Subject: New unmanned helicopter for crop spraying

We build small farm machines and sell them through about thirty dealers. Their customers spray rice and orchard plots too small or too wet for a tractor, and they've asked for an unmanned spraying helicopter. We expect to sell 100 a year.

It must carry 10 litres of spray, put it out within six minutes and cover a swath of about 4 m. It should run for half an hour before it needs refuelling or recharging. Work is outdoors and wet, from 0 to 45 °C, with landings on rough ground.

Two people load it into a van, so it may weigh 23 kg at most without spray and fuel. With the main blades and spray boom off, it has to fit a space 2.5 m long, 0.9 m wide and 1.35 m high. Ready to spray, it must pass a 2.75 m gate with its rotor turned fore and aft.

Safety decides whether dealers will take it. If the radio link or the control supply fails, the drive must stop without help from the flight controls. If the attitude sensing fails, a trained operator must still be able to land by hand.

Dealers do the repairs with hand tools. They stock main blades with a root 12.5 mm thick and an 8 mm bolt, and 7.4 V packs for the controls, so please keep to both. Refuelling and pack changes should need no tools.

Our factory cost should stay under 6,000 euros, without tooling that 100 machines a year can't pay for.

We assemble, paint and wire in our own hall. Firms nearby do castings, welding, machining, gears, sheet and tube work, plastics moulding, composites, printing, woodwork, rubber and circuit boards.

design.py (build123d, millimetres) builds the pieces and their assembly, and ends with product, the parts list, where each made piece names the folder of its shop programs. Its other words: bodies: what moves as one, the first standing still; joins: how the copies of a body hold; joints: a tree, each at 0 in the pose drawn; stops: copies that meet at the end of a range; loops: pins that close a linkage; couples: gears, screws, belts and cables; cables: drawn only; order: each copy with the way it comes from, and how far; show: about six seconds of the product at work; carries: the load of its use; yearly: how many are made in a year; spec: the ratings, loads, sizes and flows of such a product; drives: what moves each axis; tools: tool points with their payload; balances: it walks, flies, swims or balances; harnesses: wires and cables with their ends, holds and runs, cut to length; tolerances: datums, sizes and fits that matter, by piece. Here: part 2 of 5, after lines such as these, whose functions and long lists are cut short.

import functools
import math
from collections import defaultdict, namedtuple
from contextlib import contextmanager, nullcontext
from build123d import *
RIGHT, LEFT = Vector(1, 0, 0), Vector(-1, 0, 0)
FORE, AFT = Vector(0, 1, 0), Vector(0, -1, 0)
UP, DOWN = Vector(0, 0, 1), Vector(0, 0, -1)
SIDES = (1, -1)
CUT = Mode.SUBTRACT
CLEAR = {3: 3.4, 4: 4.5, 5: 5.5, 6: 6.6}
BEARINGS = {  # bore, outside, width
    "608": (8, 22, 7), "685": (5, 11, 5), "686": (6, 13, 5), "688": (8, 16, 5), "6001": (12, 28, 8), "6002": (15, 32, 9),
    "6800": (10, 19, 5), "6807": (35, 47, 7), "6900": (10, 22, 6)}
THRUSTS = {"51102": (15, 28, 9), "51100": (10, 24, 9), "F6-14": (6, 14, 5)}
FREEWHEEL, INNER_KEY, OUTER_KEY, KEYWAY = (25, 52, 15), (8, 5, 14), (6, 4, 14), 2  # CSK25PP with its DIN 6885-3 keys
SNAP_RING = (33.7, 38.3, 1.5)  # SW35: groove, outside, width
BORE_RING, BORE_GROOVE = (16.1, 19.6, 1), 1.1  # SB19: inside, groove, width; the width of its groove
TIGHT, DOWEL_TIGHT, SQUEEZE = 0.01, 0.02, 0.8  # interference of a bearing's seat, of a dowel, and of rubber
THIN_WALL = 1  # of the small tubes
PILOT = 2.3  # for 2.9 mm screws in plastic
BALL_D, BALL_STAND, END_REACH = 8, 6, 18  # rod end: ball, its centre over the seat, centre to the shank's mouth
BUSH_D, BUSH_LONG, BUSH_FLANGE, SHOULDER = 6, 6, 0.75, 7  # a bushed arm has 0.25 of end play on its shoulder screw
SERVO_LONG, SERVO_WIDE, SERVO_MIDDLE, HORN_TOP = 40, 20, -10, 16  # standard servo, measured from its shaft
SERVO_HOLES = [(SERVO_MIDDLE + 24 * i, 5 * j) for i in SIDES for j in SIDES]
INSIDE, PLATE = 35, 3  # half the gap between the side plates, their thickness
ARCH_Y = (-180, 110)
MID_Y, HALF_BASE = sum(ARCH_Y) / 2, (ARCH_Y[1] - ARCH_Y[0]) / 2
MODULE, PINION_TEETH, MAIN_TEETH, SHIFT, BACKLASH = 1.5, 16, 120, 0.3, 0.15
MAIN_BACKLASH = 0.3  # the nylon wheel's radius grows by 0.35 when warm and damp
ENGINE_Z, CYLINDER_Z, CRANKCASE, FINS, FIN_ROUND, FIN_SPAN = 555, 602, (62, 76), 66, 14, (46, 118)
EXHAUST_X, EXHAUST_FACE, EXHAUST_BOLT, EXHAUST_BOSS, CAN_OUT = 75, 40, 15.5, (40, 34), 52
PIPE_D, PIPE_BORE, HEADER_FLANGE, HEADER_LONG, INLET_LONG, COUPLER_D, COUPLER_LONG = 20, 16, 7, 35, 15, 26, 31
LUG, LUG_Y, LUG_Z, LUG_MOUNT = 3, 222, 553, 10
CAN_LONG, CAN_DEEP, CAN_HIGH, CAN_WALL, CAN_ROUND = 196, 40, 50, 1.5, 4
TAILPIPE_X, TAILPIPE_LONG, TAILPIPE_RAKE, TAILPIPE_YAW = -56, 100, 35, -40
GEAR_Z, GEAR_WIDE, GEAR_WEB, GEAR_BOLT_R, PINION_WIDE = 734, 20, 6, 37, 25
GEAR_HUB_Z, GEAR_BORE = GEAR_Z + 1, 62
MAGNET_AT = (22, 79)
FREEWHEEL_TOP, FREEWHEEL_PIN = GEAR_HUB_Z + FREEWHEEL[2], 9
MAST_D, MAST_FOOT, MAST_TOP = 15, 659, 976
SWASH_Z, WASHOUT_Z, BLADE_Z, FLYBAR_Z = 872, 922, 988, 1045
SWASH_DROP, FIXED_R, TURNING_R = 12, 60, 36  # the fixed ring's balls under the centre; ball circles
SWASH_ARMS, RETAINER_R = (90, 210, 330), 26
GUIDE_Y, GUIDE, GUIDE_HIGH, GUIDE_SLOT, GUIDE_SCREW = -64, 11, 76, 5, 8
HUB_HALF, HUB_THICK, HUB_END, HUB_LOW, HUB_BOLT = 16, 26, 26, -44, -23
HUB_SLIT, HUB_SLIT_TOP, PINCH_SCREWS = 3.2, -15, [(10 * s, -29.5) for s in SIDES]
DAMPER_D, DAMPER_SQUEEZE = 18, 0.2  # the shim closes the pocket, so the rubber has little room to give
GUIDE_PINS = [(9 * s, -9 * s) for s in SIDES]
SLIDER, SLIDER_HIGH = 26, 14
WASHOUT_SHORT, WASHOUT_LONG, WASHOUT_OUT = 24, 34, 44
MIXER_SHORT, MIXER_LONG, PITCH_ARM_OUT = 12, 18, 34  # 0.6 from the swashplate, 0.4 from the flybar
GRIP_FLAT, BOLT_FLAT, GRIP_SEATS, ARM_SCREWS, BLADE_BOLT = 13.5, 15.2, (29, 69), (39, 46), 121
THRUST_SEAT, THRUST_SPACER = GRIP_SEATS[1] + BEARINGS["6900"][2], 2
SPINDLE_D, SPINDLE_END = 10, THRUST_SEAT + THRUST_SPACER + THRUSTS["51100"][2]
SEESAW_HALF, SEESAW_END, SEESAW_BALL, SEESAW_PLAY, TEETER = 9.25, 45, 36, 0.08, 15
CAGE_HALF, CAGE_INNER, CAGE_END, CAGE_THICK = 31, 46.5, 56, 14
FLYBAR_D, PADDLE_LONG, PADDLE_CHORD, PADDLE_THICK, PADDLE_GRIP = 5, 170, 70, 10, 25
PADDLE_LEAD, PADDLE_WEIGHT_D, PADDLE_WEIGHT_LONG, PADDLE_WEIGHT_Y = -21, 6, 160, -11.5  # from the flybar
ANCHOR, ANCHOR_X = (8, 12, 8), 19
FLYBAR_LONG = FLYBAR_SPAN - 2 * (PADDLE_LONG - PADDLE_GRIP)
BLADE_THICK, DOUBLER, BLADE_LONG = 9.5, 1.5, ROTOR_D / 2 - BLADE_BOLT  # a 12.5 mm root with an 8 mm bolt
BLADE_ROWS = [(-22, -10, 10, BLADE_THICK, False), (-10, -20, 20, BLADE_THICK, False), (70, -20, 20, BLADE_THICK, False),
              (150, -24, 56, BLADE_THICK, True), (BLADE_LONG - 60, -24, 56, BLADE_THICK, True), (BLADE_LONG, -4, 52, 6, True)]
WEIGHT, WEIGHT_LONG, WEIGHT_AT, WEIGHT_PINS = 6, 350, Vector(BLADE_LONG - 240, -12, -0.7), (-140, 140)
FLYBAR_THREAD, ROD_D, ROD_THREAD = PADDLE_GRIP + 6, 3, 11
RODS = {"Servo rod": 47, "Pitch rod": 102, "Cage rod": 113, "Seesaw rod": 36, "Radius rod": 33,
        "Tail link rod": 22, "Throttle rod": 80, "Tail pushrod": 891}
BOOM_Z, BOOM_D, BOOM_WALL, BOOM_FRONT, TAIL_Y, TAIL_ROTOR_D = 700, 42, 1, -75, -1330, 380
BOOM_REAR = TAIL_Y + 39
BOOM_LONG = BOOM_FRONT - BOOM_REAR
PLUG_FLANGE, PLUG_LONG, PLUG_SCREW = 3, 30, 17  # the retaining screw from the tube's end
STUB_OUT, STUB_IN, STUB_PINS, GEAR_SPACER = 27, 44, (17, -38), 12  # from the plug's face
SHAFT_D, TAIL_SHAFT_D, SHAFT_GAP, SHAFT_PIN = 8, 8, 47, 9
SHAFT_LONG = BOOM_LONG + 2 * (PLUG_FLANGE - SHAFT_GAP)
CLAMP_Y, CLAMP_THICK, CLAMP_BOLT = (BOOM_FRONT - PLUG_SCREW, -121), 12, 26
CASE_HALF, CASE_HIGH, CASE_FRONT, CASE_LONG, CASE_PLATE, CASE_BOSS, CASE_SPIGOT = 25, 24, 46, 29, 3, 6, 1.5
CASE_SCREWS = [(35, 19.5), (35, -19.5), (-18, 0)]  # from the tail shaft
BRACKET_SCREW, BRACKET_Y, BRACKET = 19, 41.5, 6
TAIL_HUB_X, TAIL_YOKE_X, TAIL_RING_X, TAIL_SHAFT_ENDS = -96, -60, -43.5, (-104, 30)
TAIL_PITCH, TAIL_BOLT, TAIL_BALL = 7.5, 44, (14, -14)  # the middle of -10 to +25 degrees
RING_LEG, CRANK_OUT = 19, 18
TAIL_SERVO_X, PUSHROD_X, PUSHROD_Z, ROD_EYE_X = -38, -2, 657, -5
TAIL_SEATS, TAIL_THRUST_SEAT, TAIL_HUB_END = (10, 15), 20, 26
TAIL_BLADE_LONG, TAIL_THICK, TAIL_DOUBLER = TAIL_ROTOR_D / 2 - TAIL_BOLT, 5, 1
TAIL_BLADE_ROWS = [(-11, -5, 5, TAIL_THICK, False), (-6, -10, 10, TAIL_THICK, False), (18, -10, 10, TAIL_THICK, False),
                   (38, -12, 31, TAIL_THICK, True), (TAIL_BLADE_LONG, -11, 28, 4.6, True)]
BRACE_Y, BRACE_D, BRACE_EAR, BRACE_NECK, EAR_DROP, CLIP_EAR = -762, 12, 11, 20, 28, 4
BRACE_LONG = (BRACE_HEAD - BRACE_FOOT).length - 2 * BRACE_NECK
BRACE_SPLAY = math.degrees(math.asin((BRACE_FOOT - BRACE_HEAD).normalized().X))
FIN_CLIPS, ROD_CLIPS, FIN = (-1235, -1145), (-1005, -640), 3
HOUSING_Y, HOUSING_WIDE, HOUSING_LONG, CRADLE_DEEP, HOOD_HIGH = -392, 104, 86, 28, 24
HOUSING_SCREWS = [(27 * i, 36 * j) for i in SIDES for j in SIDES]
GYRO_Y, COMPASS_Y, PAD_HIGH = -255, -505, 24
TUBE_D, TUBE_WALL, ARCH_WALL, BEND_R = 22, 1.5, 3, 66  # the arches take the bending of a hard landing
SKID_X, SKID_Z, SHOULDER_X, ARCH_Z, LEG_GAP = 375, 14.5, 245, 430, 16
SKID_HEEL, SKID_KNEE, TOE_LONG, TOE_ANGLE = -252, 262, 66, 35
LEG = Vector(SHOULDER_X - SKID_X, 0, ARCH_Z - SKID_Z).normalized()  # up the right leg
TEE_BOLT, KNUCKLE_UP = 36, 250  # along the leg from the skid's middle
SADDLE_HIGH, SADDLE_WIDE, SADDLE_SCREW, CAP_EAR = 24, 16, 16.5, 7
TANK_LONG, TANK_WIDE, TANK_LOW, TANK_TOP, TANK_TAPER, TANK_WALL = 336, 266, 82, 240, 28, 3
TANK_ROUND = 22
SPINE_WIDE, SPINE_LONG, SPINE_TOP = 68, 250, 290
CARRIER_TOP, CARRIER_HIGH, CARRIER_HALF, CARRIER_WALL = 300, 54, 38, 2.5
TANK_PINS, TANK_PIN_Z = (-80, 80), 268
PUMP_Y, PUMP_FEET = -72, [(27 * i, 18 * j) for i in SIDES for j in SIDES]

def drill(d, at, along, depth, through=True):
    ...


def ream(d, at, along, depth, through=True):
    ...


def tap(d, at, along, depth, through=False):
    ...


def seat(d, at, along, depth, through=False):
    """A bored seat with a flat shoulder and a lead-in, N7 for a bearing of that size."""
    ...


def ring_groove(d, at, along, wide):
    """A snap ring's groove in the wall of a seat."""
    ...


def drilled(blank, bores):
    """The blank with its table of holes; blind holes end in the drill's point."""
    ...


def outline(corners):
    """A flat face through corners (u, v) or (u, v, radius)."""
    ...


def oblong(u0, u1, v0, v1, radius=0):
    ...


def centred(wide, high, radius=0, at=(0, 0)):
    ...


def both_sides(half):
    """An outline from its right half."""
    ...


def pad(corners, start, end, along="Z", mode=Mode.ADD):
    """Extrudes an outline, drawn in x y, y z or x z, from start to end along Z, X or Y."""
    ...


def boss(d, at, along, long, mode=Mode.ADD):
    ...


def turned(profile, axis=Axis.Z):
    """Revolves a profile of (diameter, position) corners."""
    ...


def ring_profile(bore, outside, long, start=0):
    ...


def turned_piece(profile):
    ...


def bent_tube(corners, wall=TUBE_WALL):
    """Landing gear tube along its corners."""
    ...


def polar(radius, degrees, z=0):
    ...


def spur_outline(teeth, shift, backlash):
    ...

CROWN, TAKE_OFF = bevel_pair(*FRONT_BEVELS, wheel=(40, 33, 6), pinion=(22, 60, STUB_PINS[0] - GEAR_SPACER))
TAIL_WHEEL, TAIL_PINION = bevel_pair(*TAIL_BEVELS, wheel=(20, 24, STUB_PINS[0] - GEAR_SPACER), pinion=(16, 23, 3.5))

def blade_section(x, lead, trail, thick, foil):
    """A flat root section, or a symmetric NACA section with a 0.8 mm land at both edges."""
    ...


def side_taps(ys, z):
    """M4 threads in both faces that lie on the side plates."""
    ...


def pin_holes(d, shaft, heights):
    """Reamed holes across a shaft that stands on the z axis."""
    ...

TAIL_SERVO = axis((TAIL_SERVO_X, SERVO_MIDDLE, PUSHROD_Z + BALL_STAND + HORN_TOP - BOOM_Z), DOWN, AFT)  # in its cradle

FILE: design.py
@functools.cache
def make_silencer_inlet():
    return turned_piece(ring_profile(PIPE_BORE, PIPE_D, INLET_LONG))


@functools.cache
def make_silencer_lug():
    """Carries the can on a side plate; drawn from its bolt."""
    top = CYLINDER_Z - CAN_HIGH / 2 - LUG_Z
    with BuildPart() as lug:
        pad([(-7, -7, 5), (7, -7, 5), (7, top), (-22, top)], 0, LUG)
    return drilled(lug.part, [drill(CLEAR[4], (0, 0, 0), UP, LUG)])


HEADER_PROFILE = [(PIPE_BORE, 0), (EXHAUST_BOSS[0], 0), (EXHAUST_BOSS[0], HEADER_FLANGE), (PIPE_D + 2, HEADER_FLANGE), (PIPE_D, HEADER_FLANGE + 1),
                  (PIPE_D, HEADER_LONG - 1), (PIPE_D - 1, HEADER_LONG), (PIPE_BORE, HEADER_LONG)]


@functools.cache
def make_exhaust_header():
    """Its short screws clamp only the flange; the coupler on its pipe takes up the can's growth."""
    return drilled(turned_piece(HEADER_PROFILE), [drill(CLEAR[4], (s * EXHAUST_BOLT, 0, 0), UP, HEADER_FLANGE) for s in SIDES])


@functools.cache
def make_tailpipe():
    """Mitred, so that it blows down and outward, past the landing gear, tank and hoses."""
    with BuildPart() as pipe:
        turned(ring_profile(TUBE_D - 2 * TUBE_WALL, TUBE_D, TAILPIPE_LONG + 20, -20))
        split(bisect_by=Plane.XY.rotated((TAILPIPE_RAKE, 0, 0)))
    return pipe.part


# ================================================================ mast and gears
@functools.cache
def make_mast():
    holes = [*pin_holes(5, MAST_D, [FREEWHEEL_TOP + FREEWHEEL_PIN - MAST_FOOT]), *pin_holes(6, MAST_D, [BLADE_Z + HUB_BOLT - MAST_FOOT]),
             ream(4, (0, MAST_D / 2, BOOM_Z + CROWN.pin_z - MAST_FOOT), AFT, MAST_D), tap(6, (0, 0, 0), UP, 14)]
    return drilled(turned_piece(ring_profile(0, MAST_D, MAST_TOP - MAST_FOOT)), holes)


MAST_CAP_PROFILE = [(6.6, 0), (24, 0), (24, 3), (22, 4), (6.6, 4)]
COLLAR_SCREW = 4.25
COLLAR_PROFILE = [(15.7, 0), (19, 0), (19, 1), (28, 1), (28, 7), (27, 7.5), (15.05, 7.5), (15.05, 0.3)]


@functools.cache
def make_mast_cap():
    return turned_piece(MAST_CAP_PROFILE)


@functools.cache
def make_mast_collar():
    return drilled(turned_piece(COLLAR_PROFILE), [tap(4, polar(14, a, COLLAR_SCREW), polar(-1, a), 7, through=True) for a in (0, 90)])


WEB_LOW, WEB_TOP = (GEAR_WIDE - GEAR_WEB) / 2, (GEAR_WIDE + GEAR_WEB) / 2


def main_gear(rim):
    with BuildPart() as gear:
        pad(rim, 0, GEAR_WIDE)
        boss(152, (0, 0, 0), UP, WEB_LOW, CUT)
        boss(152, (0, 0, WEB_TOP), UP, WEB_LOW, CUT)
        boss(GEAR_BORE, (0, 0, 0), UP, GEAR_WIDE, CUT)
        with PolarLocations(59, 6, 30):
            Hole(13)
    bolts = [drill(CLEAR[4], polar(GEAR_BOLT_R, a, WEB_TOP), DOWN, GEAR_WEB) for a in range(0, 360, 60)]
    return drilled(gear.part, [*bolts, drill(6.1, (*MAGNET_AT, GEAR_WIDE), DOWN, 3, through=False)])


def main_gear_blank():
    return main_gear(Face(Wire.make_circle(MODULE * (MAIN_TEETH / 2 + 1 - SHIFT))))


@functools.cache
def make_main_gear():
    return main_gear(spur_outline(MAIN_TEETH, -SHIFT, MAIN_BACKLASH))


GEAR_HUB_BORE, SLEEVE_SEAT, KEYSEAT_FLOOR = FREEWHEEL[1] - 0.06, FREEWHEEL[0] + 0.04, FREEWHEEL[0] / 2 + KEYWAY - INNER_KEY[1]
HUB_KEYWAY = FREEWHEEL[1] / 2 - KEYWAY + OUTER_KEY[1] + 0.2
GEAR_HUB_PROFILE = [(GEAR_HUB_BORE, 0), (84, 0), (84, 6), (GEAR_BORE - 0.1, 6), (GEAR_BORE - 0.1, 14.5), (GEAR_BORE - 1, 15), (53, 15), (GEAR_HUB_BORE, 14.5)]
FREEWHEEL_SLEEVE_PROFILE = [(15.05, -16), (30, -16), (30, 0), (SLEEVE_SEAT, 0), (SLEEVE_SEAT, 15.5), (24, 16), (15.7, 16), (15.05, 15.7)]


@functools.cache
def make_gear_hub():
    with BuildPart() as hub:
        turned(GEAR_HUB_PROFILE)
        pad(oblong(0, HUB_KEYWAY, -OUTER_KEY[0] / 2, OUTER_KEY[0] / 2), 0, FREEWHEEL[2], mode=CUT)
    return drilled(hub.part, [tap(4, polar(GEAR_BOLT_R, a), UP, 6, through=True) for a in range(0, 360, 60)])


KEYSEAT = oblong(-INNER_KEY[0] / 2, INNER_KEY[0] / 2, 0.5, 25, INNER_KEY[0] / 2)


@functools.cache
def make_freewheel_sleeve():
    """Pinned to the mast, and keyed to the freewheel."""
    with BuildPart() as sleeve:
        turned(FREEWHEEL_SLEEVE_PROFILE)
        pad(KEYSEAT, KEYSEAT_FLOOR, 15, "X", CUT)
    return drilled(sleeve.part, pin_holes(5, 30, [-FREEWHEEL_PIN]))


# ================================================================ swashplate and washout
FIXED_THICK, GUIDE_LUG = 9, 42


@functools.cache
def make_fixed_ring():
    reach = FIXED_R - BALL_STAND
    with BuildPart() as ring:
        with BuildSketch() as star:
            Circle(27.5)
            for angle, long in (*((a, reach) for a in SWASH_ARMS), (270, GUIDE_LUG)):
                add(outline([(20, -8), (long, -4.5), (long, 4.5), (20, 8)]), rotation=angle)
            fillet([v for v in star.vertices() if abs(math.hypot(v.X, v.Y) - 27.5) < 0.01 and abs(v.Y) > 0.01], 5.5)
            Circle(22, mode=CUT)
        extrude(amount=FIXED_THICK / 2, both=True)
    _, outside, wide = BEARINGS["6807"]
    return drilled(ring.part, [seat(outside, (0, 0, FIXED_THICK / 2), DOWN, wide), ream(4 - DOWEL_TIGHT, (0, -GUIDE_LUG, 0), FORE, 10, through=False),
                               *(tap(3, polar(RETAINER_R, a, FIXED_THICK / 2), DOWN, FIXED_THICK, through=True) for a in SWASH_ARMS),
                               *(tap(3, polar(reach, a), polar(-1, a), 7) for a in SWASH_ARMS)])


STAR_D, STAR_THICK = 62, 9
SWASH_BEARING_Z = -14.5
GROOVE = (SWASH_BEARING_Z - SNAP_RING[2] - 0.1, SWASH_BEARING_Z)
TURNING_RING_PROFILE = [(27, -18), (34.4, -18), (35, -17.7), (35, GROOVE[0]), *((SNAP_RING[0], z) for z in GROOVE), (35, GROOVE[1]), (35, -7.5), (38, -7.5),
                        (38, 5 - STAR_THICK), (STAR_D, 5 - STAR_THICK), (STAR_D, 5), (30.6, 5), (29.97, 4.7), (29.97, -5), (27, -5)]


@functools.cache
def make_turning_ring():
    reach = TURNING_R - BALL_STAND
    with BuildPart() as ring:
        turned(TURNING_RING_PROFILE)
        with PolarLocations(reach + 5, 4):
            Box(10, 30, 12, mode=CUT)
        with PolarLocations(38, 4, 45):
            Cylinder(18, 12, mode=CUT)
    return drilled(ring.part, [tap(3, polar(reach, a), polar(-1, a), 7) for a in range(0, 360, 90)])


@functools.cache
def make_swash_guide():
    """Keeps the fixed ring from turning: a ball slides on the ring's pin and runs in this slotted bore"""
    with BuildPart() as guide:
        pad(both_sides([(14, -7, 3), (14, 7, 6), (8, 22, 10), (7, GUIDE_HIGH, 1)]), 0, GUIDE)
        pad(oblong(-GUIDE_SLOT / 2, GUIDE_SLOT / 2, 6, GUIDE_HIGH + 5, GUIDE_SLOT / 2), 0, GUIDE, mode=CUT)
    return drilled(guide.part, [ream(BALL_D + 0.05, (0, GUIDE_HIGH, GUIDE / 2), AFT, GUIDE_HIGH - 5, through=False),
                                *(drill(CLEAR[3], (s * GUIDE_SCREW, 0, 0), UP, GUIDE) for s in SIDES)])


@functools.cache
def make_washout_slider():
    top = SLIDER_HIGH / 2
    with BuildPart() as slider:
        pad(centred(SLIDER, SLIDER, 3), -top, top)
    return drilled(slider.part, [ream(15.05, (0, 0, top), DOWN, SLIDER_HIGH), *(ream(3.1, (x, y, top), DOWN, SLIDER_HIGH) for x, y in GUIDE_PINS),
                                 *(tap(3, (0, s * SLIDER / 2, 0), AFT * s, 6, through=True) for s in SIDES)])


@functools.cache
def make_washout_arm():
    near = SLIDER / 2 + BUSH_FLANGE
    far, tip, tail = near + BUSH_LONG, WASHOUT_LONG, -WASHOUT_SHORT
    with BuildPart() as arm:
        pad([(tail - 5, 4), (tail + 5, 4), (tail + 7, near, 3.5), (11, near, 6), (tip + 5, WASHOUT_OUT - 9, 4), (tip + 5, WASHOUT_OUT),
             (tip - 5, WASHOUT_OUT), (tip - 8, WASHOUT_OUT - 9, 5), (7, far, 4), (tail + 2, far, 6), (tail - 5, 13, 4)], -4.5, 4.5)
    return drilled(arm.part, [ream(BUSH_D, (0, far, 0), AFT, BUSH_LONG), tap(3, (tail, 4, 0), FORE, 6), tap(3, (tip, WASHOUT_OUT, 0), AFT, 7)])


@functools.cache
def make_radius_arm():
    """The eye that hinges on a washout arm; a rod and a ball end finish it."""
    with BuildPart() as eye:
        pad([(-5, -5, 5), (6, -5, 8), (17, -3), (17, 3), (6, 5, 8), (-5, 5, 5)], -BUSH_LONG / 2, BUSH_LONG / 2)
    return drilled(eye.part, [ream(BUSH_D, (0, 0, BUSH_LONG / 2), DOWN, BUSH_LONG), tap(3, (17, 0, 0), LEFT, 9.5)])


BUSH_END = BUSH_FLANGE + BUSH_LONG
BUSH_BORE = 4.06  # pressing closes it by 0.025
BUSH_PROFILE = [(BUSH_BORE, 0), (8, 0), (8, BUSH_FLANGE), (BUSH_D + 0.03, BUSH_FLANGE), (BUSH_D + 0.03, BUSH_END - 0.3), (5.5, BUSH_END), (BUSH_BORE, BUSH_END)]
BALL_BORE, BALL_HALF, SLIDE_BORE = 17, 7, MAST_D + 0.08  # GE17; pressing closes the liner by 0.03
SWASH_LINER_PROFILE = [(SLIDE_BORE + 0.5, -BALL_HALF - 1), (BALL_BORE - 0.5, -BALL_HALF - 1), (BALL_BORE + 0.03, -BALL_HALF - 0.5), (BALL_BORE + 0.03, BALL_HALF),
                       (19, BALL_HALF), (19, BALL_HALF + 2), (SLIDE_BORE + 0.5, BALL_HALF + 2), (SLIDE_BORE, BALL_HALF + 1.7), (SLIDE_BORE, -BALL_HALF - 0.7)]


@functools.cache
def make_pivot_bush():
    return turned_piece(BUSH_PROFILE)


@functools.cache
def make_swash_liner():
    """The swash ball slides on the mast with this bronze liner"""
    return turned_piece(SWASH_LINER_PROFILE)


# ================================================================ rotor head
@functools.cache
def make_rotor_hub():
    """Its slit foot is drawn onto the mast; a fitted bolt takes torque and lift in double shear, 92 MPa at 39 N m."""
    pivot, cheek = FLYBAR_Z - BLADE_Z, SEESAW_HALF + SEESAW_PLAY + BUSH_FLANGE
    teeter = math.radians(TEETER)
    stop = pivot - 8 / math.cos(teeter) - HUB_THICK / 2 * math.tan(teeter)
    half = [(HUB_HALF, HUB_LOW), (HUB_HALF, 14), (8, 19, 6), (8, 32, 6), (HUB_HALF, 39, 4), (HUB_HALF, pivot + 8), (cheek, pivot + 8),
            (cheek, stop - 4, 3), (cheek - 6.5, stop - 4, 3), (cheek - 6.5, stop)]
    with BuildPart() as hub:
        pad(both_sides(half), -HUB_THICK / 2, HUB_THICK / 2, "Y")
        boss(25, (-HUB_END, 0, 0), RIGHT, 2 * HUB_END)
        for s in SIDES:
            pad([(s * 14, stop + 1), (s * 14, pivot + 9), (s * 4, pivot + 9)], -HUB_HALF, HUB_HALF, "X", CUT)
        pad(oblong(-HUB_SLIT / 2, HUB_SLIT / 2, HUB_LOW - 5, HUB_SLIT_TOP, HUB_SLIT / 2), -HUB_THICK / 2, HUB_THICK / 2, "Y", CUT)
    holes = [ream(15.03, (0, 0, HUB_LOW), UP, MAST_TOP - BLADE_Z - HUB_LOW, through=False), drill(12, (HUB_END, 0, 0), LEFT, 2 * HUB_END),
             ream(6, (HUB_HALF, 0, HUB_BOLT), LEFT, 2 * HUB_HALF), ream(BUSH_D, (HUB_HALF, 0, pivot), LEFT, 2 * HUB_HALF)]
    holes += [seat(DAMPER_D, (s * HUB_END, 0, 0), LEFT * s, 10) for s in SIDES]
    holes += [ream(3 - DOWEL_TIGHT, (x, y, HUB_LOW), UP, 10, through=False) for x, y in GUIDE_PINS]
    for y, z in PINCH_SCREWS:
        holes += [drill(3.2, (HUB_HALF, y, z), LEFT, HUB_HALF - 1), tap(3, (-HUB_HALF, y, z), RIGHT, HUB_HALF - HUB_SLIT / 2, through=True)]
    return drilled(hub.part, holes)


SPINDLE_PROFILE = [(0, -SPINDLE_END), (9.2, -SPINDLE_END), (SPINDLE_D, 0.4 - SPINDLE_END),
                   (SPINDLE_D, SPINDLE_END - 0.4), (9.2, SPINDLE_END), (0, SPINDLE_END)]
DAMPER_SHIM_PROFILE = [(10.1, 0), (16, 0), (16, 1.5), (12.6, 1.5), (12.6, 3), (10.1, 3)]
THRUST_SPACER_PROFILE = ring_profile(14, 24, THRUST_SPACER)
SPINDLE_WASHER = 3
SPINDLE_WASHER_PROFILE = ring_profile(6.2, 18, SPINDLE_WASHER)
FORK_ROOT, FORK = BLADE_BOLT - 29, BLADE_THICK + 2 * DOUBLER + 0.06
GRIP_BORE, THRUST_BORE, GRIP_END = BEARINGS["6900"][1] - TIGHT, THRUSTS["51100"][1] + 0.2, BLADE_BOLT + 16
GRIP_D, GRIP_ROOT, GRIP_LAND = 34, GRIP_SEATS[0], GRIP_SEATS[0] + BEARINGS["6900"][2]
GRIP_PROFILE = [(22.6, GRIP_ROOT), (28, GRIP_ROOT), (29, GRIP_ROOT + 0.5), (29, 68), (GRIP_D, 78), (GRIP_D, GRIP_END - 2), (GRIP_D - 2, GRIP_END),
                (THRUST_BORE, GRIP_END), (THRUST_BORE, THRUST_SEAT), (GRIP_BORE, THRUST_SEAT), (GRIP_BORE, GRIP_SEATS[1]), (17, GRIP_SEATS[1]),
                (17, GRIP_LAND), (GRIP_BORE, GRIP_LAND), (GRIP_BORE, GRIP_ROOT + 0.3)]


@functools.cache
def make_spindle():
    return drilled(turned_piece(SPINDLE_PROFILE), [tap(6, (0, 0, s * SPINDLE_END), DOWN * s, 16) for s in SIDES])


@functools.cache
def make_head_damper():
    return turned_piece(ring_profile(SPINDLE_D, DAMPER_D + DAMPER_SQUEEZE, 10))


@functools.cache
def make_damper_shim():
    return turned_piece(DAMPER_SHIM_PROFILE)


@functools.cache
def make_thrust_spacer():
    return turned_piece(THRUST_SPACER_PROFILE)


@functools.cache
def make_spindle_washer():
    return turned_piece(SPINDLE_WASHER_PROFILE)


@functools.cache
def make_blade_grip():
    """The blade's pull of 5.4 kN is 0.4 of the thrust bearing's static rating; its 32 N m in a pull-up, 0.6 of the radial bearings'."""
    with BuildPart() as grip:
        turned(GRIP_PROFILE, Axis.X)
        pad(oblong(FORK_ROOT, GRIP_END + 12, -FORK / 2, FORK / 2, 5.5), -GRIP_D, GRIP_D, "Y", CUT)
        for s in SIDES:
            pad(oblong(BLADE_BOLT - 14, GRIP_END, -15, 15), s * BOLT_FLAT, s * GRIP_D, mode=CUT)
        pad(oblong(28, 53, -GRIP_D, -GRIP_FLAT), -15, 15, mode=CUT)
    arm = [tap(3, (x, -GRIP_FLAT, 0), FORE, 5.6, through=True) for x in ARM_SCREWS]
    return drilled(grip.part, [ream(8, (BLADE_BOLT, 0, BOLT_FLAT), DOWN, 2 * BOLT_FLAT), *arm])


@functools.cache
def make_pitch_arm():
    face = -GRIP_FLAT - 6
    with BuildPart() as arm:
        pad([(52, -GRIP_FLAT), (30, -GRIP_FLAT), (4, -24, 8), (-5, -24, 3), (-5, -PITCH_ARM_OUT), (6, -PITCH_ARM_OUT),
             (33, face, 6), (52, face, 2)], -4.5, 4.5)
    return drilled(arm.part, [tap(3, (0, -PITCH_ARM_OUT, 0), FORE, 6), *(drill(3.2, (x, face, 0), FORE, 6) for x in ARM_SCREWS)])


@functools.cache
def make_mixing_arm():
    with BuildPart() as arm:
        pad([(-MIXER_SHORT - 4, -3.5, 3), (0, -5.5, 12), (MIXER_LONG + 4, -3.5, 3),
             (MIXER_LONG + 4, 3.5, 3), (0, 5.5, 12), (-MIXER_SHORT - 4, 3.5, 3)], 0, BUSH_LONG)
    balls = [tap(3, (x, 0, BUSH_LONG), DOWN, BUSH_LONG, through=True) for x in (-MIXER_SHORT, MIXER_LONG)]
    return drilled(arm.part, [ream(BUSH_D, (0, 0, BUSH_LONG), DOWN, BUSH_LONG), *balls])


def lofted_blade(rows):
    with BuildPart() as blade:
        loft([Face(blade_section(*row)) for row in rows], ruled=True)
    return blade.part


ROOT_HOLE = 12
WEIGHT_POCKET = centred(WEIGHT_LONG + WEIGHT + 0.4, WEIGHT + 0.4, WEIGHT / 2 + 0.2, (WEIGHT_AT.X, WEIGHT_AT.Y))


@functools.cache
def make_main_blade():
    skin = lofted_blade(BLADE_ROWS)
    with BuildPart() as blade:
        add(skin)
        pad(WEIGHT_POCKET, -BLADE_THICK, WEIGHT_AT.Z + WEIGHT / 2, mode=CUT)
    pins = [drill(3.1, (WEIGHT_AT.X + x, BLADE_ROWS[3][1], WEIGHT_AT.Z), FORE, 23, through=False) for x in WEIGHT_PINS]
    return drilled(blade.part, [drill(ROOT_HOLE, (0, 0, BLADE_THICK / 2), DOWN, BLADE_THICK), *pins])


@functools.cache
def make_blade_weight():
    """Bonded and pinned; it brings the blade's centre of mass forward to 35% of the chord. The filler over it and its pins is left off"""
    with BuildPart() as bar:
        Box(WEIGHT_LONG, WEIGHT, WEIGHT)
    return drilled(bar.part, [drill(3.1, (x, -WEIGHT / 2, 0), FORE, WEIGHT) for x in WEIGHT_PINS])


@functools.cache
def make_root_doubler():
    with BuildPart() as doubler:
        pad([(-22, -10, 3), (-10, -20, 3), (45, -20, 20), (70, -8, 6), (70, 8, 6), (45, 20, 20), (-10, 20, 3), (-22, 10, 3)], 0, DOUBLER)
    return drilled(doubler.part, [drill(ROOT_HOLE, (0, 0, 0), UP, DOUBLER)])


ROOT_BUSH_PROFILE = ring_profile(8.05, ROOT_HOLE - 0.1, 20.6, -10.3)  # it backs the bolt across the grip's bore


@functools.cache
def make_root_bush():
    return turned_piece(ROOT_BUSH_PROFILE)


@functools.cache
def make_seesaw():
    _, outside, wide = BEARINGS["685"]
    with BuildPart() as seesaw:
        waist = [(SEESAW_HALF, 10), (6, 14, 6), (6, 26, 6), (SEESAW_HALF, 30), (SEESAW_HALF, SEESAW_END, 2)]
        pad(both_sides([*((c[0], -c[1], *c[2:]) for c in reversed(waist)), *waist]), -8, 8)
    holes = []
    for s in SIDES:
        holes += [drill(7.5, (0, s * SEESAW_END, 0), AFT * s, 6, through=False), drill(6, (0, s * SEESAW_END, 0), AFT * s, SEESAW_END),
                  seat(outside, (0, s * SEESAW_END, 0), AFT * s, wide)]
        holes += [tap(3, (s * SEESAW_HALF, s * y, 0), LEFT * s, SEESAW_HALF - 2.5, through=True) for y in (0, SEESAW_BALL)]
    return drilled(seesaw.part, holes)


CAGE_SCREW_Y = (CAGE_INNER + CAGE_END) / 2


@functools.cache
def make_flybar_cage():
    top = CAGE_THICK / 2
    with BuildPart() as cage:
        pad(both_sides([(7, -CAGE_END), (CAGE_HALF, -50, 9), (CAGE_HALF, 50, 9), (7, CAGE_END)]), -top, top)
        pad(centred(2 * CAGE_HALF - 12, 2 * CAGE_INNER, 6), -top, top, mode=CUT)
    holes = []
    for s in SIDES:
        holes += [drill(5.1, (0, s * CAGE_END, 0), AFT * s, CAGE_END - CAGE_INNER), tap(3, (s * CAGE_HALF, 0, 0), LEFT * s, 6, through=True),
                  tap(4, (0, s * CAGE_SCREW_Y, top), DOWN, CAGE_THICK, through=True)]
    return drilled(cage.part, holes)


FLYBAR_SPACER_PROFILE = ring_profile(5.1, 6.8, CAGE_INNER - SEESAW_END - 0.1)


@functools.cache
def make_flybar_spacer():
    return turned_piece(FLYBAR_SPACER_PROFILE)


@functools.cache
def make_flybar():
    return turned_piece(ring_profile(0, FLYBAR_D, FLYBAR_LONG))


@functools.cache
def make_paddle():
    """Hollow behind and weighted in front, so that its centre of mass lies on the flybar, which then carries only its pull."""
    lead, trail, tip = PADDLE_LEAD, PADDLE_LEAD + PADDLE_CHORD, PADDLE_LONG - 2
    skin = lofted_blade([(x, lead, edge, PADDLE_THICK, True) for x, edge in ((0, trail - 18), (25, trail), (PADDLE_LONG, trail))])
    with BuildPart() as paddle:
        add(skin)
        pad([(4, -3.6, 1), (17, -3), (35, -1.1, 1), (35, 1.1, 1), (17, 3), (4, 3.6, 1)], PADDLE_GRIP + 8, tip, "X", CUT)
        for y in (7, 17):  # ways out for powder and water
            boss(4, (tip, y, 0), RIGHT, 2, CUT)
        boss(PADDLE_WEIGHT_D + 0.2, (0, PADDLE_WEIGHT_Y, 0), RIGHT, PADDLE_WEIGHT_LONG, CUT)
        pad(centred(ANCHOR[0], ANCHOR[1] + 0.2, 0, (ANCHOR_X, 0)), -PADDLE_THICK, ANCHOR[2] / 2, mode=CUT)
        boss(FLYBAR_D + 0.2, (0, 0, 0), RIGHT, PADDLE_GRIP + 2, CUT)
    return paddle.part


ANCHOR_TAP = [tap(FLYBAR_D, (-ANCHOR[0] / 2, 0, 0), RIGHT, ANCHOR[0], through=True)]


@functools.cache
def make_paddle_anchor():
    """Lies in a pocket from below and takes the flybar's thread; the pull of 770 N presses it on the nylon with 10 MPa"""
    with BuildPart() as anchor:
        Box(*ANCHOR)
    return drilled(anchor.part, ANCHOR_TAP)


@functools.cache
def make_paddle_weight():
    """Goes in from the root, and is flung against the floor of its hole"""
    return turned_piece(ring_profile(0, PADDLE_WEIGHT_D, PADDLE_WEIGHT_LONG))


def link_rod(name):
    """3 mm rod, threaded M3 at both ends."""
    return turned_piece(ring_profile(0, ROD_D, RODS[name]))


@functools.cache
def make_servo_rod():
    return link_rod("Servo rod")


@functools.cache
def make_pitch_rod():
    return link_rod("Pitch rod")


@functools.cache
def make_cage_rod():
    return link_rod("Cage rod")


@functools.cache
def make_seesaw_rod():
    return link_rod("Seesaw rod")


@functools.cache
def make_radius_rod():
    return link_rod("Radius rod")


@functools.cache
def make_tail_link_rod():
    return link_rod("Tail link rod")


@functools.cache
def make_throttle_rod():
    return link_rod("Throttle rod")


@functools.cache
def make_tail_pushrod():
    return link_rod("Tail pushrod")


# ================================================================ tail boom and drive
@functools.cache
def make_tail_boom():
    tube = turned_piece(ring_profile(BOOM_D - 2 * BOOM_WALL, BOOM_D, BOOM_LONG))
    return drilled(tube, [drill(CLEAR[3], (BOOM_D / 2, 0, z), LEFT, 2) for z in (PLUG_SCREW, BOOM_LONG - PLUG_SCREW)])


@functools.cache
def make_boom_clamp():
    high, thick = CLAMP_BOLT + 5, CLAMP_THICK / 2
    with BuildPart() as clamp:
        pad(both_sides([(INSIDE, -high), (INSIDE, -20), (25, -15, 6), (25, 15, 6), (INSIDE, 20), (INSIDE, high)]), -thick, thick, "Y")
        boss(BOOM_D, (0, -thick, 0), FORE, CLAMP_THICK, CUT)
        pad(oblong(-1.75, 1.75, 0, high), -thick, thick, "Y", CUT)
    bolt = [drill(CLEAR[4], (s * INSIDE, 0, CLAMP_BOLT), LEFT * s, INSIDE) for s in SIDES]
    return drilled(clamp.part, [*bolt, *side_taps([0], -CLAMP_BOLT), drill(CLEAR[3], (0, 0, -high), UP, 11)])


PLUG_SEAT = BEARINGS["688"][1] - TIGHT
PLUG_PROFILE = [(16.6, -PLUG_LONG), (38.7, -PLUG_LONG), (39.7, 0.5 - PLUG_LONG), (39.7, -PLUG_FLANGE), (41.8, -PLUG_FLANGE), (41.8, 0),
                (16.6, 0), (PLUG_SEAT, -0.3), (PLUG_SEAT, -5), (13, -5), (13, 5 - PLUG_LONG), (PLUG_SEAT, 5 - PLUG_LONG), (PLUG_SEAT, 0.3 - PLUG_LONG)]


@functools.cache
def make_boom_plug():
    """Carries a stub shaft in each end of the boom"""
    pockets = [drill(8, polar(14, angle, -PLUG_LONG), UP, PLUG_LONG - 5, through=False) for angle in range(45, 360, 45)]
    return drilled(turned_piece(PLUG_PROFILE), [tap(3, (20, 0, -PLUG_FLANGE - PLUG_SCREW), LEFT, 10), *pockets])


@functools.cache
def make_stub_shaft():
    return drilled(turned_piece(ring_profile(0, SHAFT_D, STUB_IN + STUB_OUT, -STUB_IN)), pin_holes(3, SHAFT_D, STUB_PINS))


COUPLER_SLOT = 9
COUPLER_PROFILE = [(9, -62), (16, -62), (16, -32), (10.4, -32), (10.4, -PLUG_LONG - 0.2), (8.05, -PLUG_LONG - 0.2), (8.05, -61.5)]


@functools.cache
def make_shaft_coupler():
    """Pinned to a stub shaft; the drive shaft's cross pin slides into its slot"""
    with BuildPart() as coupler:
        turned(COUPLER_PROFILE)
        pad(centred(20, 3.1), -62, COUPLER_SLOT - 62, mode=CUT)
    return drilled(coupler.part, [ream(3, (8, 0, STUB_PINS[1]), LEFT, 16)])


@functools.cache
def make_drive_shaft():
    """Precision-drawn tube; it carries 0.6 N m in hover and 2.4 at most."""
    return drilled(turned_piece(ring_profile(SHAFT_D - 2 * THIN_WALL, SHAFT_D, SHAFT_LONG)), pin_holes(3, SHAFT_D, (SHAFT_PIN, SHAFT_LONG - SHAFT_PIN)))


@functools.cache
def make_bearing_holder():
    return turned_piece(ring_profile(BEARINGS["688"][1] + 0.04, BOOM_D - 2 * BOOM_WALL + SQUEEZE, 10, -2.5))


def boom_ring(wall, ear, wide):
    """A ring round the boom, slit between two ears underneath."""
    with BuildSketch() as ring:
        Circle(BOOM_D / 2 + wall)
        add(outline(oblong(-ear, ear, -EAR_DROP - 5, 0, 1)))
        fillet([v for v in ring.vertices() if abs(abs(v.X) - ear) < 0.01 and v.Y > -EAR_DROP], 2)
        Circle(BOOM_D / 2, mode=CUT)
        add(outline(oblong(-1.6, 1.6, -50, 0)), mode=CUT)
    pad(ring.face(), -wide / 2, wide / 2, "Y")


@functools.cache
def make_brace_clamp():
    with BuildPart() as clamp:
        boom_ring(2.5, BRACE_EAR, 12)
    return drilled(clamp.part, [drill(CLEAR[4], (BRACE_EAR, 0, -EAR_DROP), LEFT, 2 * BRACE_EAR)])


CLIP_BOLT = [drill(CLEAR[3], (CLIP_EAR, 0, -EAR_DROP), LEFT, 2 * CLIP_EAR)]


@functools.cache
def make_boom_clip():
    """Its eye keeps the pushrod from buckling; two of them also carry the fin."""
    rod = PUSHROD_Z - BOOM_Z
    with BuildPart() as clip:
        boom_ring(2.6, CLIP_EAR, 10)
        pad([(-1.6, -EAR_DROP - 3), (-1.6, rod + 6, 1), (ROD_EYE_X + 6, rod + 6, 2), (ROD_EYE_X + 6, rod - 6, 5), (ROD_EYE_X - 6, rod - 6, 5),
             (ROD_EYE_X - 6, rod + 6, 3), (-CLIP_EAR, rod + 6, 2), (-CLIP_EAR, -EAR_DROP - 3)], -3, 3, "Y")
        boss(8.6, (ROD_EYE_X, -3, rod), FORE, 6, CUT)
    return drilled(clip.part, CLIP_BOLT)


@functools.cache
def make_sensor_mount():
    with BuildPart() as mount:
        boom_ring(2.6, CLIP_EAR, 10)
        pad(centred(26, 32, 4), 18, PAD_HIGH)
        boss(BOOM_D, (0, -20, 0), FORE, 40, CUT)
    return drilled(mount.part, CLIP_BOLT)


@functools.cache
def make_boom_brace():
    return turned_piece(ring_profile(BRACE_D - 2 * THIN_WALL, BRACE_D, BRACE_LONG))

BRACE_END_PROFILE = [(0, -7), (9, -7), (BRACE_D, -5), (BRACE_D, BRACE_NECK), (9.85, BRACE_NECK),
                     (9.85, BRACE_NECK + 19.5), (9, BRACE_NECK + 20), (0, BRACE_NECK + 20)]


@functools.cache
def make_brace_end():
    """Its tongue is set over by the brace's splay, so that it lies flat on rail and clamp."""
    splay = Rot(Y=BRACE_SPLAY)
    with BuildPart() as end:
        turned(BRACE_END_PROFILE)
        with Locations(*(splay * Pos(s * 8, 0, 2) for s in SIDES)):
            Box(12, 20, 30, mode=CUT)
    mouth = (splay * Pos(2, 0, 0)).position
    return drilled(end.part, [drill(CLEAR[4], mouth, -mouth.normalized(), 4)])


@functools.cache
def make_tail_fin():
    """Drawn from the tail shaft, forward and up."""
    tabs = []
    for y in FIN_CLIPS:
        at = y - TAIL_Y
        tabs += [(at - 30, -47 + at / 40, 8), (at - 10, -EAR_DROP + 4, 5), (at + 10, -EAR_DROP + 4, 5), (at + 30, -47 + at / 40, 8)]
    with BuildPart() as fin:
        pad([(-6, -48, 2), *tabs[:-1], (206, -42, 4), (424, -232, 4), (278, -222, 14)], 0, FIN)
    return drilled(fin.part, [drill(CLEAR[3], (y - TAIL_Y, -EAR_DROP, 0), UP, FIN) for y in FIN_CLIPS])


def housing_half(high):
    """Half of the housing that clamps the boom, open toward z = 0."""
    s = math.copysign(1, high)
    with BuildPart() as half:
        pad(centred(HOUSING_WIDE, HOUSING_LONG, 12), s * 0.5, high)
        fillet(half.edges().group_by(Axis.Z)[-1 if s > 0 else 0], 4)
        pad(centred(HOUSING_WIDE - 4, HOUSING_LONG - 8, 10), 0, high - s * 2, mode=CUT)
        for x, y in HOUSING_SCREWS:
            boss(9, (x, y, s * 0.5), UP * s, abs(high) - 2)
        boss(BOOM_D, (0, -HOUSING_LONG / 2, 0), FORE, HOUSING_LONG, CUT)
    return half.part


@functools.cache
def make_servo_cradle():
    shell, flange = housing_half(-CRADLE_DEEP), TAIL_SERVO.position
    with BuildPart() as cradle:
        add(shell)
        pad(centred(25, 60, 1, (flange.X - 0.5, 0)), 2 - CRADLE_DEEP, flange.Z + 9)
        pad(centred(SERVO_WIDE + 1, 56, 1, (flange.X, 0)), -CRADLE_DEEP, flange.Z, mode=CUT)
        pad(centred(SERVO_WIDE + 0.6, SERVO_LONG + 0.6, 0.5, (flange.X, 0)), flange.Z, 0, mode=CUT)
        for x, y in HOUSING_SCREWS:
            boss(6.4, (x, y, -4.5), DOWN, CRADLE_DEEP, CUT)
    holes = [drill(PILOT, (TAIL_SERVO * Pos(u, v)).position, UP, 9) for u, v in SERVO_HOLES]
    return drilled(cradle.part, holes + [drill(3.2, (x, y, 0), DOWN, 5) for x, y in HOUSING_SCREWS])


@functools.cache
def make_antenna_hood():
    shell = housing_half(HOOD_HIGH)
    with BuildPart() as hood:
        add(shell)
        pad(oblong(-43, -33, -5, 10, 4), 30, HOUSING_LONG, "Y", CUT)  # way out for the servo's lead
    return drilled(hood.part, [drill(PILOT, (x, y, 0.5), UP, 11, through=False) for x, y in HOUSING_SCREWS])


# ================================================================ tail case and rotor
CASE_REAR = BOOM_REAR - TAIL_Y
CASE_END, CASE_LOCK_Y = CASE_REAR + CASE_LONG, CASE_REAR + PLUG_SCREW
CASE_EAR, CASE_BOLT, CASE_SLIT = 7, (-31, CASE_END - 7), oblong(CASE_FRONT + 1, CASE_END + 5, -1.75, 1.75, 1.75)
CASE_SIDE = [(CASE_FRONT, -CASE_HIGH), (CASE_FRONT, CASE_HIGH), (30, CASE_HIGH, 10), (-12, 13.5, 10), (-23, 5, 4), (-23, -5, 4), (-12, -13.5, 10), (30, -CASE_HIGH, 10)]
GEAR_ROOM = [(31, -22, 6.5), (31, 22, 6.5), (-13, 11, 6.5), (-13, -11, 6.5)]


@functools.cache
def make_tail_case():
    """Clamps the boom. The boom's plug and the two plates, bedded in sealant, shut its gear room, which is packed with grease."""
    with BuildPart() as case:
        pad(CASE_SIDE, -CASE_HALF, CASE_HALF, "X")
        pad(GEAR_ROOM, -CASE_HALF, CASE_HALF, "X", CUT)
        with BuildSketch(Plane.XZ.offset(-CASE_END)) as collar:
            Circle(CASE_HIGH + 0.5)
            add(outline(oblong(CASE_BOLT[0] - 4.5, 0, -CASE_EAR, CASE_EAR, 1)))
            fillet([v for v in collar.vertices() if abs(abs(v.Y) - CASE_EAR) < 0.01 and v.X > -CASE_HALF], 4.5)
            Rectangle(100, 2 * CASE_HIGH, mode=Mode.INTERSECT)
        extrude(amount=CASE_END - CASE_FRONT)
        pad(CASE_SLIT, -40, 0, "X", CUT)
    holes = [seat(33, (0, CASE_END, 0), AFT, CASE_END - 30), seat(BOOM_D + TIGHT, (0, CASE_END, 0), AFT, CASE_LONG + PLUG_FLANGE)]
    holes += [tap(3, (s * CASE_HALF, y, z), LEFT * s, 6.5) for s in SIDES for y, z in CASE_SCREWS]
    holes += [tap(3, (s * BRACKET_SCREW, BRACKET_Y, -CASE_HIGH), UP, 7) for s in SIDES]
    holes += [drill(CLEAR[3], (0, CASE_LOCK_Y, -CASE_HIGH), UP, 4), drill(CLEAR[3], (*CASE_BOLT, CASE_EAR), DOWN, 2 * CASE_EAR)]
    return drilled(case.part, holes)


@functools.cache
def make_tail_plate():
    """Its spigot in the gear room sets the tail shaft square to the boom."""
    _, outside, wide = BEARINGS["688"]
    with BuildPart() as plate:
        pad(CASE_SIDE, 0, CASE_PLATE)
        boss(outside + 6, (0, 0, 0), UP, CASE_BOSS)
        with BuildSketch():
            add(outline(GEAR_ROOM))
            offset(amount=-0.05)
        extrude(amount=-CASE_SPIGOT)
        pad([(15, -12, 4.5), (28, -15, 4.5), (28, 15, 4.5), (15, 12, 4.5)], 0.5, CASE_PLATE, mode=CUT)
    inside = (0, 0, -CASE_SPIGOT)
    return drilled(plate.part, [drill(13, inside, UP, CASE_SPIGOT + CASE_BOSS), seat(outside, inside, UP, CASE_SPIGOT + wide),
                                *(drill(3.2, (y, z, CASE_PLATE), DOWN, CASE_PLATE) for y, z in CASE_SCREWS)])


SPACER_LENGTHS = {"Gear spacer": GEAR_SPACER, "Pinion shim": CASE_HALF - TAIL_PINION.back,
                  "Tail spacer": CASE_HALF + round(TAIL_PINION.corner(TAIL_PINION.toe, -1.4)[1], 1) - 0.1}


def spacer_profile(name):
    """Stands between a bevel gear and the inner ring of a 688 bearing"""
    return ring_profile(SHAFT_D + 0.1, 10.4, SPACER_LENGTHS[name])


@functools.cache
def make_gear_spacer():
    return turned_piece(spacer_profile("Gear spacer"))


@functools.cache
def make_pinion_shim():
    return turned_piece(spacer_profile("Pinion shim"))


@functools.cache
def make_tail_spacer():
    return turned_piece(spacer_profile("Tail spacer"))


@functools.cache
def make_tail_shaft():
    """With the rotor on its end it whirls at 10,000 rpm, 1.7 times its 5,850."""
    start, end = TAIL_SHAFT_ENDS
    return drilled(turned_piece(ring_profile(0, TAIL_SHAFT_D, end - start, start)), pin_holes(3, TAIL_SHAFT_D, (TAIL_PINION.pin_z, TAIL_HUB_X)))


TAIL_FORK_ROOT, TAIL_FORK, TAIL_GRIP_HALF, TAIL_BOLT_FLAT, TAIL_GRIP_END = 28, TAIL_THICK + 2 * TAIL_DOUBLER + 0.06, 9, 10.2, TAIL_BOLT + 8
TAIL_HUB_D, TAIL_ROOT_HOLE = 16, 8
TAIL_HUB_HALF = [(TAIL_HUB_D, 6), (TAIL_HUB_D - 2, 7), (8, 7), (8, 9.8), (6, 9.8), (6, TAIL_HUB_END - 0.3), (5.5, TAIL_HUB_END), (0, TAIL_HUB_END)]
TAIL_HUB_PROFILE = [*((d, -s) for d, s in reversed(TAIL_HUB_HALF)), *TAIL_HUB_HALF]


@functools.cache
def make_tail_hub():
    with BuildPart() as hub:
        turned(TAIL_HUB_PROFILE, Axis.X)
    return drilled(hub.part, [*(tap(4, (s * TAIL_HUB_END, 0, 0), LEFT * s, 10.5) for s in SIDES),
                              ream(TAIL_SHAFT_D + 0.02, UP * TAIL_HUB_D / 2, DOWN, TAIL_HUB_D), ream(3, FORE * TAIL_HUB_D / 2, AFT, TAIL_HUB_D)])


@functools.cache
def make_tail_grip():
    """Its thrust bearing takes the pull of blade and grip, 1.15 kN."""
    (x, y), half, end = TAIL_BALL, TAIL_GRIP_HALF, RIGHT * TAIL_GRIP_END
    with BuildPart() as grip:
        pad(oblong(8, end.X, -half, half, 1), -TAIL_BOLT_FLAT, TAIL_BOLT_FLAT)
        pad([(8, y, 2), (x + 4, y, 1), (x + 8, -half, 5), (TAIL_FORK_ROOT, -half), (TAIL_FORK_ROOT, 0), (8, 0)], -5, 5)
        pad(oblong(TAIL_FORK_ROOT, end.X + 8, -TAIL_FORK / 2, TAIL_FORK / 2, 3.25), -half - 0.5, half + 0.5, "Y", CUT)
    return drilled(grip.part, [drill(11, end, LEFT, end.X - 8), seat(THRUSTS["F6-14"][1] + 0.2, end, LEFT, end.X - TAIL_THRUST_SEAT),
                               seat(BEARINGS["686"][1], end, LEFT, end.X - TAIL_SEATS[0]),
                               ream(5, (TAIL_BOLT, 0, TAIL_BOLT_FLAT), DOWN, 2 * TAIL_BOLT_FLAT), tap(3, (x, y, 0), FORE, 9, through=True)])


@functools.cache
def make_tail_blade():
    return drilled(lofted_blade(TAIL_BLADE_ROWS), [drill(TAIL_ROOT_HOLE, (0, 0, TAIL_THICK / 2), DOWN, TAIL_THICK)])


@functools.cache
def make_tail_doubler():
    """Bonded to each side of the root, so that the wood doesn't carry the blade's pull round the bolt"""
    root = TAIL_BLADE_ROWS[:3]
    with BuildPart() as doubler:
        pad([*((x, lead, 2) for x, lead, *_ in root), *((x, trail, 2) for x, _, trail, *_ in reversed(root))], 0, TAIL_DOUBLER)
    return drilled(doubler.part, [drill(TAIL_ROOT_HOLE, (0, 0, 0), UP, TAIL_DOUBLER)])


TAIL_ROOT_BUSH_PROFILE = ring_profile(5.05, TAIL_ROOT_HOLE - 0.1, 11.4, -5.7)
TAIL_THRUST_SPACER_PROFILE = ring_profile(10, 14, 1)


@functools.cache
def make_tail_root_bush():
    return turned_piece(TAIL_ROOT_BUSH_PROFILE)


@functools.cache
def make_tail_thrust_spacer():
    return turned_piece(TAIL_THRUST_SPACER_PROFILE)


SLIDER_BORE, SLIDER_D = TAIL_SHAFT_D + 0.08, BEARINGS["6800"][0]  # the yoke's press closes the bore by 0.02
SLEEVE_PROFILE = [(SLIDER_BORE, -5.5), (12.5, -5.5), (12.5, -2.5), (SLIDER_D, -2.5), (SLIDER_D, 28.2), (SLIDER_D - 0.5, 28.5), (SLIDER_BORE, 28.5)]
YOKE_EYE = Vector(TAIL_BALL[0] - BUSH_FLANGE - BUSH_LONG / 2, TAIL_BALL[1] - BALL_STAND, 0)


@functools.cache
def make_pitch_sleeve():
    return turned_piece(SLEEVE_PROFILE)


@functools.cache
def make_pitch_yoke():
    """Its two links hinge on pins that lie along the blades, so the grips carry it round and it can't twist against the hub."""
    x, tip, collar = YOKE_EYE.X, YOKE_EYE.Y - 4.5, TAIL_RING_X - TAIL_YOKE_X - 2.5
    arm = [(-5, -8, 5), (x - 7, -8, 3.5), (x - 7, tip, 1), (x, tip), (x, 1, 6)]
    with BuildPart() as yoke:
        pad([*arm, *((-c[0], -c[1], *c[2:]) for c in arm)], -4, 4)
        boss(12.8, (0, 0, 0), DOWN, collar)
    return drilled(yoke.part, [ream(SLIDER_D - 0.04, (0, 0, -collar), UP, collar + 4), *(tap(3, YOKE_EYE * s, LEFT * s, 7, through=True) for s in SIDES)])


@functools.cache
def make_pitch_ring():
    """Its bearing lies between a shoulder and a snap ring, as the servo both pushes and pulls."""
    with BuildPart() as ring:
        pad(both_sides([(4, -RING_LEG), (12.5, -7, 10), (12.5, 12.5, 12)]), -4.5, 4.5)
    return drilled(ring.part, [drill(17, (0, 0, 4.5), DOWN, 9), seat(BEARINGS["6800"][1], (0, 0, 4.5), DOWN, 7), tap(3, (0, -RING_LEG, 0), FORE, 6.5),
                               ring_groove(BORE_RING[1], (0, 0, BEARINGS["6800"][2] / 2 + BORE_GROOVE), DOWN, BORE_GROOVE)])


CRANK_IN, CRANK_SOCKET = PUSHROD_X - TAIL_RING_X, 15


@functools.cache
def make_bellcrank():
    with BuildPart() as crank:
        pad([(-5.5, 5.5, 5), (-7.5, -CRANK_OUT - 7, 6), (7.5, -CRANK_OUT - 7, 6), (5.5, -5.5, 6),
             (CRANK_IN + 4, -4, 3.5), (CRANK_IN + 4, 4, 3.5)], 0, BUSH_LONG)
        boss(12, (0, -CRANK_OUT, 0), UP, CRANK_SOCKET)  # it takes the ring's ball close to the shaft
    return drilled(crank.part, [ream(BUSH_D, (0, 0, BUSH_LONG), DOWN, BUSH_LONG), ream(BALL_D + 0.05, (0, -CRANK_OUT, CRANK_SOCKET), DOWN, CRANK_SOCKET),
                                tap(3, (CRANK_IN, 0, BUSH_LONG), DOWN, BUSH_LONG, through=True)])


@functools.cache
def make_crank_bracket():
    x, y = TAIL_RING_X, CRANK_OUT
    with BuildPart() as bracket:
        pad([(CASE_HALF - 1, BRACKET_Y - 5, 3), (CASE_HALF - 1, CASE_FRONT, 3), (-28, CASE_FRONT, 10), (x - 5, y + 4, 6), (x - 5, y - 5, 4),
             (x + 5, y - 5, 4), (-24, BRACKET_Y - 5, 6)], 0, BRACKET)
    screws = [drill(3.2, (s * BRACKET_SCREW, BRACKET_Y, BRACKET), DOWN, BRACKET) for s in SIDES]
    return drilled(bracket.part, [*screws, tap(3, (x, y, BRACKET), DOWN, BRACKET, through=True)])


# ================================================================ landing gear
FOOT = Vector(SKID_X, 0, SKID_Z - ARCH_Z)  # the right skid, from the arch's crown
LEG_END = FOOT + LEG * LEG_GAP
ARCH_CORNERS = [LEG_END, Vector(SHOULDER_X, 0, 0), Vector(-SHOULDER_X, 0, 0), Vector(-LEG_END.X, 0, LEG_END.Z)]
TOE = Vector(0, math.cos(math.radians(TOE_ANGLE)), math.sin(math.radians(TOE_ANGLE)))
SKID_CORNERS = [Vector(0, SKID_HEEL, 0), Vector(0, SKID_KNEE, 0), Vector(0, SKID_KNEE, 0) + TOE * TOE_LONG]


@functools.cache
def make_landing_arch():
    spots = [FOOT + LEG * up for up in (TEE_BOLT, KNUCKLE_UP)]
    return drilled(bent_tube(ARCH_CORNERS, ARCH_WALL), [drill(CLEAR[4], (s * p.X, -12, p.Z), FORE, 24) for p in spots for s in SIDES])


@functools.cache
def make_skid():
    return drilled(bent_tube(SKID_CORNERS), [drill(CLEAR[4], (-12, y, 0), RIGHT, 24) for y in ARCH_Y])


SOCKET_D, SOCKET_BORE, BOLT_FACE = 2 * SKID_Z, TUBE_D + 0.2, 15


@functools.cache
def make_skid_tee():
    bolt = LEG * TEE_BOLT + AFT * BOLT_FACE
    with BuildPart() as tee:
        boss(SOCKET_D, (0, -24, 0), FORE, 48)
        chamfer(tee.edges().filter_by(GeomType.CIRCLE), 2)
        boss(SOCKET_D - 1, (0, 0, 0), LEG, 52)
        boss(10, bolt, FORE, 2 * BOLT_FACE)
        boss(10, (-BOLT_FACE, 0, 0), RIGHT, 2 * BOLT_FACE)
        boss(10, (-BOLT_FACE, 0, 0), LEFT, 5, CUT)
        boss(SOCKET_BORE, (0, -24, 0), FORE, 48, CUT)
        boss(SOCKET_BORE, LEG * LEG_GAP, LEG, 40, CUT)
    return drilled(tee.part, [drill(CLEAR[4], bolt, FORE, 2 * BOLT_FACE), drill(CLEAR[4], (-BOLT_FACE, 0, 0), RIGHT, 2 * BOLT_FACE)])


@functools.cache
def make_saddle():
    with BuildPart() as saddle:
        pad(both_sides([(22, 0.5), (22, 14, 2), (13, 15, 4), (11, SADDLE_HIGH)]), -SADDLE_WIDE / 2, SADDLE_WIDE / 2, "X")
        boss(TUBE_D, (-SADDLE_WIDE / 2, 0, 0), RIGHT, SADDLE_WIDE, CUT)
    screws = [tap(4, (0, s * SADDLE_SCREW, 0.5), UP, 10) for s in SIDES]
    return drilled(saddle.part, [*screws, tap(6, (0, 0, SADDLE_HIGH), DOWN, 13.5, through=True)])


@functools.cache
def make_saddle_cap():
    with BuildPart() as cap:
        pad(both_sides([(6, -15, 6), (11.1, -CAP_EAR, 3.5), (22, -CAP_EAR, 1), (22, -0.5)]), -SADDLE_WIDE / 2, SADDLE_WIDE / 2, "X")
        boss(TUBE_D, (-SADDLE_WIDE / 2, 0, 0), RIGHT, SADDLE_WIDE, CUT)
    return drilled(cap.part, [drill(CLEAR[4], (0, s * SADDLE_SCREW, -0.5), DOWN, CAP_EAR - 0.5) for s in SIDES])


# ================================================================ spray system
HANGER_PROFILE = [(6.6, 0), (26, 0), (26, ARCH_Z - SADDLE_HIGH - CARRIER_TOP - 2), (22, ARCH_Z - SADDLE_HIGH - CARRIER_TOP),
                  (6.6, ARCH_Z - SADDLE_HIGH - CARRIER_TOP)]
CARRIER_END, CARRIER_FRONT, CARRIER_BEND = HALF_BASE + 16, HALF_BASE - 14, 2.5
SIGHT_HOLE = (34, TANK_PIN_Z - CARRIER_TOP, 25)


@functools.cache
def make_tank_hanger():
    return turned_piece(HANGER_PROFILE)


@functools.cache
def make_tank_carrier():
    """A folded channel; its flanges stop short of the spray boom's centre tube."""
    inner, flat = CARRIER_HALF - CARRIER_WALL, CARRIER_HALF - CARRIER_WALL - CARRIER_BEND
    with BuildPart() as carrier:
        pad(both_sides([(inner, -CARRIER_WALL, CARRIER_BEND), (inner, -CARRIER_HIGH), (CARRIER_HALF, -CARRIER_HIGH),
                        (CARRIER_HALF, 0, CARRIER_BEND + CARRIER_WALL)]), -CARRIER_END, CARRIER_FRONT, "Y")
        pad(both_sides([(flat - 2, CARRIER_FRONT), (flat - 2, CARRIER_END, 12)]), -CARRIER_WALL, 0)
    holes = [drill(CLEAR[6], (0, s * HALF_BASE, 0), DOWN, CARRIER_WALL) for s in SIDES]
    holes += [drill(CLEAR[4], (x, PUMP_Y - MID_Y + y, 0), DOWN, CARRIER_WALL) for x, y in PUMP_FEET]
    across = [SIGHT_HOLE, *((y, TANK_PIN_Z - CARRIER_TOP, CLEAR[4]) for y in TANK_PINS)]
    return drilled(carrier.part, holes + [drill(d, (CARRIER_HALF, y, z), LEFT, 2 * CARRIER_HALF) for y, z, d in across])


def spray_tank_form(inset=0):
    """The tank's outside, or with an inset its inside; z = 0 is its shoulder."""
    deep = TANK_TOP - TANK_LOW
    lean = TANK_TAPER / deep
    with BuildPart() as form:
        for z in (inset - deep, -inset):
            less = 2 * (inset * math.hypot(1, lean) - z * lean)
            with BuildSketch(Plane.XY.offset(z)):
                Rectangle(TANK_WIDE - less, TANK_LONG - less)
        loft(ruled=True)
        fillet(form.edges(), TANK_ROUND - inset)
        pad(centred(SPINE_WIDE - 2 * inset, SPINE_LONG - 2 * inset, 16 - inset), -inset, SPINE_TOP - TANK_TOP - inset)
        fillet(form.edges().group_by(Axis.Z)[-1], 9 - inset)
        shoulder = form.faces().filter_by(Plane.XY).sort_by(Axis.Z)[-2]
        fillet(shoulder.inner_wires()[0].edges(), 5 + inset)
    return form.part


def tank(form, openings):
    outer, inner = form(0), form(TANK_WALL)
    with BuildPart() as shell:
        add(outer)
        add(inner, mode=CUT)
    return drilled(shell.part, openings)


FILLER_D, PICKUP_D, TANK_PIN_D, TANK_SEAL_D, DRAIN_D, DRAIN_FLANGE = 44, 16, 10, 16, 16, 5
